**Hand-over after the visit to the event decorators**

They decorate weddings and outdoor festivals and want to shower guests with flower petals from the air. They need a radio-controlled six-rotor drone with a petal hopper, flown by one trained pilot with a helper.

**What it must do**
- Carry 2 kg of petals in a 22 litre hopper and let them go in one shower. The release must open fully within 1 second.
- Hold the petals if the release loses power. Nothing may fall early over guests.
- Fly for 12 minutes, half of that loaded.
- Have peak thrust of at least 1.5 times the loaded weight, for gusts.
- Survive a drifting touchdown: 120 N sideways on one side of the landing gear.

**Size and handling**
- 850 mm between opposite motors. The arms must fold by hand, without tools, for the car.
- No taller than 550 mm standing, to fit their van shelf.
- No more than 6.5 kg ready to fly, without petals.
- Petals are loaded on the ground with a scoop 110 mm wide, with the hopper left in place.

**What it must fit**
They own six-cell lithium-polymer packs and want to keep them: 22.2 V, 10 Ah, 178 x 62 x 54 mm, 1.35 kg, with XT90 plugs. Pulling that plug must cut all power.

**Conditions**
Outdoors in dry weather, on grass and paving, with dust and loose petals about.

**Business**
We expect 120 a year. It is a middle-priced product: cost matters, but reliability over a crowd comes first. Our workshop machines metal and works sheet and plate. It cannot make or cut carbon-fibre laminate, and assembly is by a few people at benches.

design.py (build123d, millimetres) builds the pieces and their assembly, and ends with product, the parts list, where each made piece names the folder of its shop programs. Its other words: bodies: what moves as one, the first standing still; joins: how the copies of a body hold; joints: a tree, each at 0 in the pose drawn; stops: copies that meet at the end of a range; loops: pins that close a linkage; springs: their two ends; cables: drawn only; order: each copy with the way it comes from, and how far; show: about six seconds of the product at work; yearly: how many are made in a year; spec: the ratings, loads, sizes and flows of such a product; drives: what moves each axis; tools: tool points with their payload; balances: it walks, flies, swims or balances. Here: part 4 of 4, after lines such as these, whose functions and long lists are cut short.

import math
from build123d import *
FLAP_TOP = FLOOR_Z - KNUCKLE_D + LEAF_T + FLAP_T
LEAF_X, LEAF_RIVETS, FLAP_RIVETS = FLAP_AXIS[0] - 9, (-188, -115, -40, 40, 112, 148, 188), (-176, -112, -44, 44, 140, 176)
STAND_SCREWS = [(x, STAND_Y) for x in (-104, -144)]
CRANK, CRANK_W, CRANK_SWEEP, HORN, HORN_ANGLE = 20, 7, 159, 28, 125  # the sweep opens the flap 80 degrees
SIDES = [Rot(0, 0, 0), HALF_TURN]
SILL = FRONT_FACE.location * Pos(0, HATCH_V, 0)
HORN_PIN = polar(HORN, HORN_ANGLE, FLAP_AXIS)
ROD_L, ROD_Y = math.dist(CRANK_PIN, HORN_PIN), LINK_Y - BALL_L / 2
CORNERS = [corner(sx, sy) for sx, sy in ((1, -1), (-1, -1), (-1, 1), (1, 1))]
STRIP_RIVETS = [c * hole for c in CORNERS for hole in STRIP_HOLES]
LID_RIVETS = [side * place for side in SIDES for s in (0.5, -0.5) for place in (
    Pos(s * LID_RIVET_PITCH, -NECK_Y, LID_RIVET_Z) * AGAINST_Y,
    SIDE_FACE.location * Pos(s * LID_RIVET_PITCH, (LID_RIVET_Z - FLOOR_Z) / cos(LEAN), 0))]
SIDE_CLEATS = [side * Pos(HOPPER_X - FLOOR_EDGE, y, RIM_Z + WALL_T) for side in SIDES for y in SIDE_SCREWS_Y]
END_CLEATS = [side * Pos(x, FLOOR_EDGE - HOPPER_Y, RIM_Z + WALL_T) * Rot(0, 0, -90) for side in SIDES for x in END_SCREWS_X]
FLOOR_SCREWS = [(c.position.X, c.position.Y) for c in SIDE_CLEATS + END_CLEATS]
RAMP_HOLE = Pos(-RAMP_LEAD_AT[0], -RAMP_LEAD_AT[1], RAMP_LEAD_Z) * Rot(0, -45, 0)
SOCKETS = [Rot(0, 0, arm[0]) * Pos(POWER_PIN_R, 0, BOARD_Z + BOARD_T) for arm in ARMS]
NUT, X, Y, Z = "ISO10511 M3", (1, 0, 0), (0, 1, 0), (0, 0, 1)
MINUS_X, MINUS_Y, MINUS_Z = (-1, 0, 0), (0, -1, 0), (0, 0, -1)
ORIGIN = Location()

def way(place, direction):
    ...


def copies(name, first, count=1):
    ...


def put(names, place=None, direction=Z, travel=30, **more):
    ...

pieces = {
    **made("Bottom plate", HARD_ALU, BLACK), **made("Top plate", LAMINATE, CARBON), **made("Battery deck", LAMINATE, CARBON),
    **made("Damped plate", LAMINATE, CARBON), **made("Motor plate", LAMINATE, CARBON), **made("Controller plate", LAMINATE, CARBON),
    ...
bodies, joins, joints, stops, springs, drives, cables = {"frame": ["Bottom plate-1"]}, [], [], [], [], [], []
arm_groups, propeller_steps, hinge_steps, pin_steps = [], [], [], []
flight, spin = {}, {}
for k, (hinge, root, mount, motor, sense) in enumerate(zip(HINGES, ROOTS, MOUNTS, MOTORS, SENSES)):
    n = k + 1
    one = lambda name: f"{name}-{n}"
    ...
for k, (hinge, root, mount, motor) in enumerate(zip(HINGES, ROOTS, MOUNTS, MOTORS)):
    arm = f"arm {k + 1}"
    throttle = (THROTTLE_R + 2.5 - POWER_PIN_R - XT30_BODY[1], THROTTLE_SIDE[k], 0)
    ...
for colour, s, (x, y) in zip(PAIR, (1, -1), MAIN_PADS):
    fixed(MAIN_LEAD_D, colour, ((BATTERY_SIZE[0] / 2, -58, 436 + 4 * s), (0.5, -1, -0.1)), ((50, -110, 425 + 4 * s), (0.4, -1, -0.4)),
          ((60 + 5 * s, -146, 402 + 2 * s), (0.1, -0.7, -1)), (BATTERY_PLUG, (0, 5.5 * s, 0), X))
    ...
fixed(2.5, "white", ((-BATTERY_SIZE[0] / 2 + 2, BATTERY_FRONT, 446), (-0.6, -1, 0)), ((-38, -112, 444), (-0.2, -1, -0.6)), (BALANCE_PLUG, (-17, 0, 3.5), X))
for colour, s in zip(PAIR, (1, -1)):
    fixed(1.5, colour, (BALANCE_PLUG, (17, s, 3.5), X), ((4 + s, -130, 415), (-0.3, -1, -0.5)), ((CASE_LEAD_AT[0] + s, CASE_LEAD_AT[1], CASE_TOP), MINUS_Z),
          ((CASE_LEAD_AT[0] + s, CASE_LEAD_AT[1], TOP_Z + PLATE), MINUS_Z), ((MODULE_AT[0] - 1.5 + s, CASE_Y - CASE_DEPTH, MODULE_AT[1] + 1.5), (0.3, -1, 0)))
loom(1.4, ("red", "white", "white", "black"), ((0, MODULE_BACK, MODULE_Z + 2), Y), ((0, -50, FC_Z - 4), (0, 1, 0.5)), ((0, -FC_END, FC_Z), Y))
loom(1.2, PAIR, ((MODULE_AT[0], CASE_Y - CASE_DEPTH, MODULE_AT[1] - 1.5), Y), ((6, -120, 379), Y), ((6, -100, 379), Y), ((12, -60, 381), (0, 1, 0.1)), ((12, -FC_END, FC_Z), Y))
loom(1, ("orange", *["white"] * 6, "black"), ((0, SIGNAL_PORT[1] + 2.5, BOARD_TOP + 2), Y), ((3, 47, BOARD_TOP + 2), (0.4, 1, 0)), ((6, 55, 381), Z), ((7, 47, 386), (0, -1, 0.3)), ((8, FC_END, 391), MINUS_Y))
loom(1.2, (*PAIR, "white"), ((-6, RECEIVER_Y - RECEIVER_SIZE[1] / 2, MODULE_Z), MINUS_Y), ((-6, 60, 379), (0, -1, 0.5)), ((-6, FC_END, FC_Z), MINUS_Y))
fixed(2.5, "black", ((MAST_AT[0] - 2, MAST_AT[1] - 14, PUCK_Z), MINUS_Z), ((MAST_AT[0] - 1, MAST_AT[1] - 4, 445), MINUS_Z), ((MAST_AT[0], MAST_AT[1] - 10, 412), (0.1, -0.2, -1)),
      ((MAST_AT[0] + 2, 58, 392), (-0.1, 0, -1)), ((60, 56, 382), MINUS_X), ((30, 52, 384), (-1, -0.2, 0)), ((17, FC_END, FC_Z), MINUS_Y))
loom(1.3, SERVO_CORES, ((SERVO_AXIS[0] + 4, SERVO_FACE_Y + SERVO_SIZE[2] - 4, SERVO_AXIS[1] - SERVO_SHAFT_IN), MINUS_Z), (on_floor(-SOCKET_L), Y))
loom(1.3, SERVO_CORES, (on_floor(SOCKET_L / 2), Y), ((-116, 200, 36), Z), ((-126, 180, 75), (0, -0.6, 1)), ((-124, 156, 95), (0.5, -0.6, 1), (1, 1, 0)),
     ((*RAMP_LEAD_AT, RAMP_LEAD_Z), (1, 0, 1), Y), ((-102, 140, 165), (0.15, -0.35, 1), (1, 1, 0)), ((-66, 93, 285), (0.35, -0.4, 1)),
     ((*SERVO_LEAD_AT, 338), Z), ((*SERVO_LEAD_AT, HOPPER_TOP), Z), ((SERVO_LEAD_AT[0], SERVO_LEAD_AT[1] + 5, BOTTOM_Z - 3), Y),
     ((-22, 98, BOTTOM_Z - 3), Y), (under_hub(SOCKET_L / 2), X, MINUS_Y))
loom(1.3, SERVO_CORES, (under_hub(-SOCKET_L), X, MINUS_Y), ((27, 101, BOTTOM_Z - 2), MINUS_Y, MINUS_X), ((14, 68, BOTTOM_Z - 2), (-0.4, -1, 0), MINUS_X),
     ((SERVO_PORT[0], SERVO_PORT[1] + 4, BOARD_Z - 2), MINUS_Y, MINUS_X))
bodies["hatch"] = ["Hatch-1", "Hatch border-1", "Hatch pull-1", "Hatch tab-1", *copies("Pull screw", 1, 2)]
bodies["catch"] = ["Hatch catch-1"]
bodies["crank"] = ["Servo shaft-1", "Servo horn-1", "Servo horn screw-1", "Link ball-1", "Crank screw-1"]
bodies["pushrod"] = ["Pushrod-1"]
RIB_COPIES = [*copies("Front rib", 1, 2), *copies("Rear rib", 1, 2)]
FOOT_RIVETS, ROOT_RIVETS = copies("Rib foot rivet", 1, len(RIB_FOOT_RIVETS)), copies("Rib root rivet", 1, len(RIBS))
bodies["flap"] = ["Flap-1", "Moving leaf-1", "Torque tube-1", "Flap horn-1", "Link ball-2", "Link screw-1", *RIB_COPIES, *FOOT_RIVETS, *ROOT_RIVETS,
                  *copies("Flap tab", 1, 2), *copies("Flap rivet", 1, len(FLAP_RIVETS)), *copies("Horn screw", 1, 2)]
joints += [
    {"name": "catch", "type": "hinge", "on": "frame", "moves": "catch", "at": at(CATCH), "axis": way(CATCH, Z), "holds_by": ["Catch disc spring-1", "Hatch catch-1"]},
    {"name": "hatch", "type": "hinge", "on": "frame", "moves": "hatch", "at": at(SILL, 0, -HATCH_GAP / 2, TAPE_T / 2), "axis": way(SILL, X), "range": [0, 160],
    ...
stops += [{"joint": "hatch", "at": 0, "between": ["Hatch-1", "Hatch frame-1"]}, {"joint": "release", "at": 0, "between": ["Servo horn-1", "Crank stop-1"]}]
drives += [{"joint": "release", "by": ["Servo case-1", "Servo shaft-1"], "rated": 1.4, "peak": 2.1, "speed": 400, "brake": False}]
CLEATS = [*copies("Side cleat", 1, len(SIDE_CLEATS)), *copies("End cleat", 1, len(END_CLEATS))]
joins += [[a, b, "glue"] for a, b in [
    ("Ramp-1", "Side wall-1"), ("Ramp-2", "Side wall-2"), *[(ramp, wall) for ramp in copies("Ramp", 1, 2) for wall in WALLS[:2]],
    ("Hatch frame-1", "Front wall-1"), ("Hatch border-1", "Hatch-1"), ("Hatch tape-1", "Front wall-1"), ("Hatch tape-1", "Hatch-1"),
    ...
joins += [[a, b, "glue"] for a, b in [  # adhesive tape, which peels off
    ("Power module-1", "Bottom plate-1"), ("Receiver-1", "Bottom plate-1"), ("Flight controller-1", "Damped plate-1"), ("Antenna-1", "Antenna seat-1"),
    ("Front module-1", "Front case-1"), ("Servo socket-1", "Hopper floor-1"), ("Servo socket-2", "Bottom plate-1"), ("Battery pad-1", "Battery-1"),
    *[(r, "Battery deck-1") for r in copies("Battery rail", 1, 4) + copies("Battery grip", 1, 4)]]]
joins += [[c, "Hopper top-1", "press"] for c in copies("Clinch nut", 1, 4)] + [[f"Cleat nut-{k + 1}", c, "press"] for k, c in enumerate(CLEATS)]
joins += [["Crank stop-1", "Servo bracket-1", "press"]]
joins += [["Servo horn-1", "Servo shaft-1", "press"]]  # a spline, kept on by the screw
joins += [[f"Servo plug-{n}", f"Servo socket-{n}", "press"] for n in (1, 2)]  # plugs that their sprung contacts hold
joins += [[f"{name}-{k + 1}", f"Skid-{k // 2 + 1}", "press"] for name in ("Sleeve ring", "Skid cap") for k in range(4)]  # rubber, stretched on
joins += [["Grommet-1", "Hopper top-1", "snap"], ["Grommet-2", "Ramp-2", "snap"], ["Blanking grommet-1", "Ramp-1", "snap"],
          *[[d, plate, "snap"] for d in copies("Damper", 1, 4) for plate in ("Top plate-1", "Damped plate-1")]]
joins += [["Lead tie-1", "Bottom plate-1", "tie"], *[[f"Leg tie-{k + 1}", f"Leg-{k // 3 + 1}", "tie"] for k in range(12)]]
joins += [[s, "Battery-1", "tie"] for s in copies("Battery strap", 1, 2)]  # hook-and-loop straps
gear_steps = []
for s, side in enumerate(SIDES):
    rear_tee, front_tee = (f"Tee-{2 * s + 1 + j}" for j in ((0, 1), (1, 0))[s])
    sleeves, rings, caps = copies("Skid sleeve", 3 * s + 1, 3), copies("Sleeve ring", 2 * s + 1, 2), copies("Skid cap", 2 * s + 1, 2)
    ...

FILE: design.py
rivets = lambda name, places: [put(f"{name}-{k + 1}", p, Z, 10) for k, p in enumerate(places)]
cleats = lambda *numbers: [put(f"@cleat {k + 1}", (SIDE_CLEATS + END_CLEATS)[k], (-1, 0, 0.3), 25) for k in numbers]
floor_steps = [
    {"group": "flap frame", "steps": [put("Torque tube-1"), put(RIB_COPIES, ORIGIN, X, 15), put(ROOT_RIVETS, ORIGIN, X, 10)]},
    {"group": "flap", "steps": [
        put(["Fixed leaf-1", "Moving leaf-1"]), put("Flap-1", ORIGIN, Z, 10), put(copies("Flap tab", 1, 2), ORIGIN, MINUS_Y, 10), put("@flap frame", ORIGIN, Z, 20),
        put(copies("Flap rivet", 1, len(FLAP_RIVETS)), ORIGIN, MINUS_Z, 10), put(FOOT_RIVETS, ORIGIN, MINUS_Z, 10)]},
    {"group": "servo", "steps": [
        put("Servo bracket-1"), put("Crank stop-1", ORIGIN, MINUS_Y, 15), put(["Servo case-1", "Servo shaft-1"], ORIGIN, Y, 25),
        put(copies("Servo screw", 1, 4), ORIGIN, Y, 15), put("Servo horn-1", ORIGIN, MINUS_Y, 10), put("Servo horn screw-1", ORIGIN, MINUS_Y, 10)]},
    {"group": "floor", "steps": [
        put("Hopper floor-1"), put("Hinge beam-1", ORIGIN, Z, 10), put("@flap", ORIGIN, MINUS_Z, 25),
        put(copies("Leaf rivet", 1, len(LEAF_RIVETS)), ORIGIN, MINUS_Z, 10), put(copies("Hinge cap", 1, 2), ORIGIN, MINUS_Z, 10),
        put("Flap horn-1", ORIGIN, Z, 15), put(copies("Horn screw", 1, 2), ORIGIN, MINUS_Z, 25),
        put(["Pushrod-1", *copies("Link ball", 1, 2)], ORIGIN, Y, 10), put("Link screw-1", ORIGIN, Y, 20),
        put("@servo", ORIGIN, Y, 30), put(copies("Stand screw", 1, len(STAND_SCREWS)), ORIGIN, MINUS_Z, 15), put("Crank screw-1", ORIGIN, MINUS_Y, 20),
        put("Servo socket-1", ORIGIN, Z, 10), put("Servo plug-1", ORIGIN, Y, 12)]},
    put("@floor", ORIGIN, MINUS_Z, 90), put(copies("Floor screw", 1, len(FLOOR_SCREWS)), ORIGIN, MINUS_Z, 15)]
hopper_steps = [
    *[{"group": f"cleat {k + 1}", "steps": [put(c), put(f"Cleat nut-{k + 1}", ORIGIN, Z, 5)]} for k, c in enumerate(CLEATS)],
    {"group": "rear", "steps": [put("Rear wall-1"), *cleats(8, 9)]},
    {"group": "front", "steps": [
        put("Front wall-1"), *cleats(6, 7), put("Hatch frame-1", SILL, MINUS_Z, 10), put("Hatch-1", SILL, Z, 10), put("Hatch border-1", SILL, Z, 10),
        put("Hatch tape-1", SILL, Z, 10), put("Hatch pull-1", SILL, Z, 10), put(copies("Pull screw", 1, 2), SILL, MINUS_Z, 10),
        *[put(f"{name}-1", SILL, Z, 15) for name in ("Hatch surround", "Shoulder tape", "Hatch tab", "Hatch catch", "Catch disc spring", "Catch screw")],
        put("Catch nut-1", SILL, MINUS_Z, 10)]},
    *[{"group": f"side {s + 1}", "steps": [
        put(f"Side wall-{s + 1}"), *cleats(*range(3 * s, 3 * s + 3)), put(f"Ramp-{s + 1}", side, (-1, 0, 0.3), 30),
        put(("Blanking grommet-1", "Grommet-2")[s], side * RAMP_HOLE, Z, 10)]} for s, side in enumerate(SIDES)],
    {"group": "hopper", "steps": [
        put("Hopper top-1"), put(copies("Clinch nut", 1, 4), ORIGIN, MINUS_Z, 20), put("Grommet-1", ORIGIN, Z, 10),
        put("@side 1", ORIGIN, X, 30), put("@side 2", ORIGIN, MINUS_X, 30), put("@front", ORIGIN, MINUS_Y, 40), put("@rear", ORIGIN, Y, 40),
        *rivets("Top rivet", LID_RIVETS), *[put(f"Corner strip-{k + 1}", c, (-1, -1, 0), 20) for k, c in enumerate(CORNERS)],
        *rivets("Strip rivet", STRIP_RIVETS), put(copies("Hopper spacer", 1, 4), ORIGIN, Z, 10)]}]

order = [
    put("Bottom plate-1"), *hinge_steps, put(copies("Hub screw", 1, 24), ORIGIN, MINUS_Z, 12),
    put(copies("Leg bracket", 1, 4), ORIGIN, MINUS_Z, 15), put(copies("Bracket screw", 1, 16), ORIGIN, Z, 35), *gear_steps,
    put(copies("Board post", 1, 4), ORIGIN, Z, 30), put(copies("Board post screw", 1, 4), ORIGIN, MINUS_Z, 12),
    {"group": "board", "steps": [put("Distribution board-1"), put(copies("Arm power socket", 1, 6), ORIGIN, Z, 10)]},
    put("@board", ORIGIN, Z, 30), put(copies("Board screw", 1, 4), ORIGIN, Z, 25), put(["Power module-1", "Receiver-1"], ORIGIN, Z, 30),
    put("Lead tie-1", in_place="tied"), put("Servo socket-2", ORIGIN, MINUS_Z, 10),
    *arm_groups, *pin_steps,
    *[{"put": [f"Arm power plug-{k + 1}"], "path": [[6.5 * v for v in way(p, X)], [0, 0, 25]]} for k, p in enumerate(SOCKETS)],
    put(copies("Hinge tie", 1, 6), in_place="tied"),
    {"group": "top", "steps": [
        put("Top plate-1"), put(copies("Damper", 1, 4), ORIGIN, MINUS_Z, 10), put("Damped plate-1", ORIGIN, MINUS_Z, 10), put("Flight controller-1", ORIGIN, Z, 20),
        put(copies("Deck post", 1, 6), ORIGIN, Z, 10), put(copies("Post screw", 1, 6), ORIGIN, MINUS_Z, 10),
        put("Mast foot-1", ORIGIN, Z, 10), put("Mast screw-1", ORIGIN, MINUS_Z, 12), put("Front case-1", ORIGIN, Z, 35),
        put(copies("Case screw", 1, 2), ORIGIN, Z, 15), put(copies("Case nut", 1, 2), ORIGIN, MINUS_Z, 10), put("Front module-1", ORIGIN, MINUS_Y, 10)]},
    put("@top", ORIGIN, Z, 40), put(copies("Hub screw", 25, 24), ORIGIN, Z, 20),
    *hopper_steps, put("@hopper", ORIGIN, MINUS_Z, 370), put(copies("Hopper screw", 1, 4), ORIGIN, Z, 50), put("Servo plug-2", ORIGIN, MINUS_X, 12),
    put(copies("Leg tie", 1, 12), in_place="tied"), *floor_steps,  # the ties are threaded while the hopper is open below
    put("Battery deck-1", ORIGIN, Z, 20), put(copies("Deck screw", 1, 6), ORIGIN, Z, 10), put(copies("Battery rail", 1, 4), ORIGIN, Z, 10),
    put(copies("Battery grip", 1, 4), ORIGIN, Z, 10),
    put("Mast-1", ORIGIN, Z, 15), put("Antenna seat-1", ORIGIN, Z, 15), put("Antenna-1", ORIGIN, Z, 10),
    put("Battery-1", ORIGIN, Z, 90), put("Battery pad-1", ORIGIN, MINUS_Y, 10), put(copies("Battery strap", 1, 2), in_place="threaded"),
    put(["Battery plug-1", "Aircraft plug-1", "Balance plug-1"], ORIGIN, MINUS_Y, 40), *propeller_steps]


def turns(count):
    return {rotor: count * angle for rotor, angle in spin.items()}


product = {
    "name": "Petal-dropping hexacopter",
    "yearly": 120,
    "pieces": pieces,
    "bodies": bodies,
    "joins": joins,
    "joints": joints,
    "stops": stops,
    "loops": [{"between": ["pushrod", "flap"], "at": [HORN_PIN[0], ROD_Y, HORN_PIN[1]], "axis": Y}],
    "springs": springs,
    "drives": drives,
    "tools": [{"on": "Flap-1", "at": [0, 0, FLAP_TOP], "payload_kg": 2}],
    "balances": True,
    "cables": cables,
    "order": order,
    "show": [{"move": {"catch": 90}, "seconds": 0.3}, {"move": {"hatch": 110}, "seconds": 0.6}, {"move": {"hatch": 0}, "seconds": 0.5},
             {"move": {"catch": 0}, "seconds": 0.3}, {"move": flight, "seconds": 0.8}, {"move": turns(3), "seconds": 1.2, "steady": True},
             {"move": {**turns(6), "release": CRANK_SWEEP}, "seconds": 1.1, "steady": True}, {"move": turns(8), "seconds": 0.7, "steady": True},
             {"move": {**turns(11), "release": 0}, "seconds": 1.1, "steady": True}],
    "spec": {"grams": 5100,
             "volts": 22.2, "watts": 930, "run_hours": 0.2,  # mean of a flight, half of it loaded
             "loads": [{"on": "Motor base-1", "newtons": 22, "way": Z}, {"on": "Flap-1", "newtons": 20, "way": MINUS_Z},
                       {"on": "Skid-1", "newtons": 120, "way": MINUS_X}]},  # a drifting touchdown on one skid
}
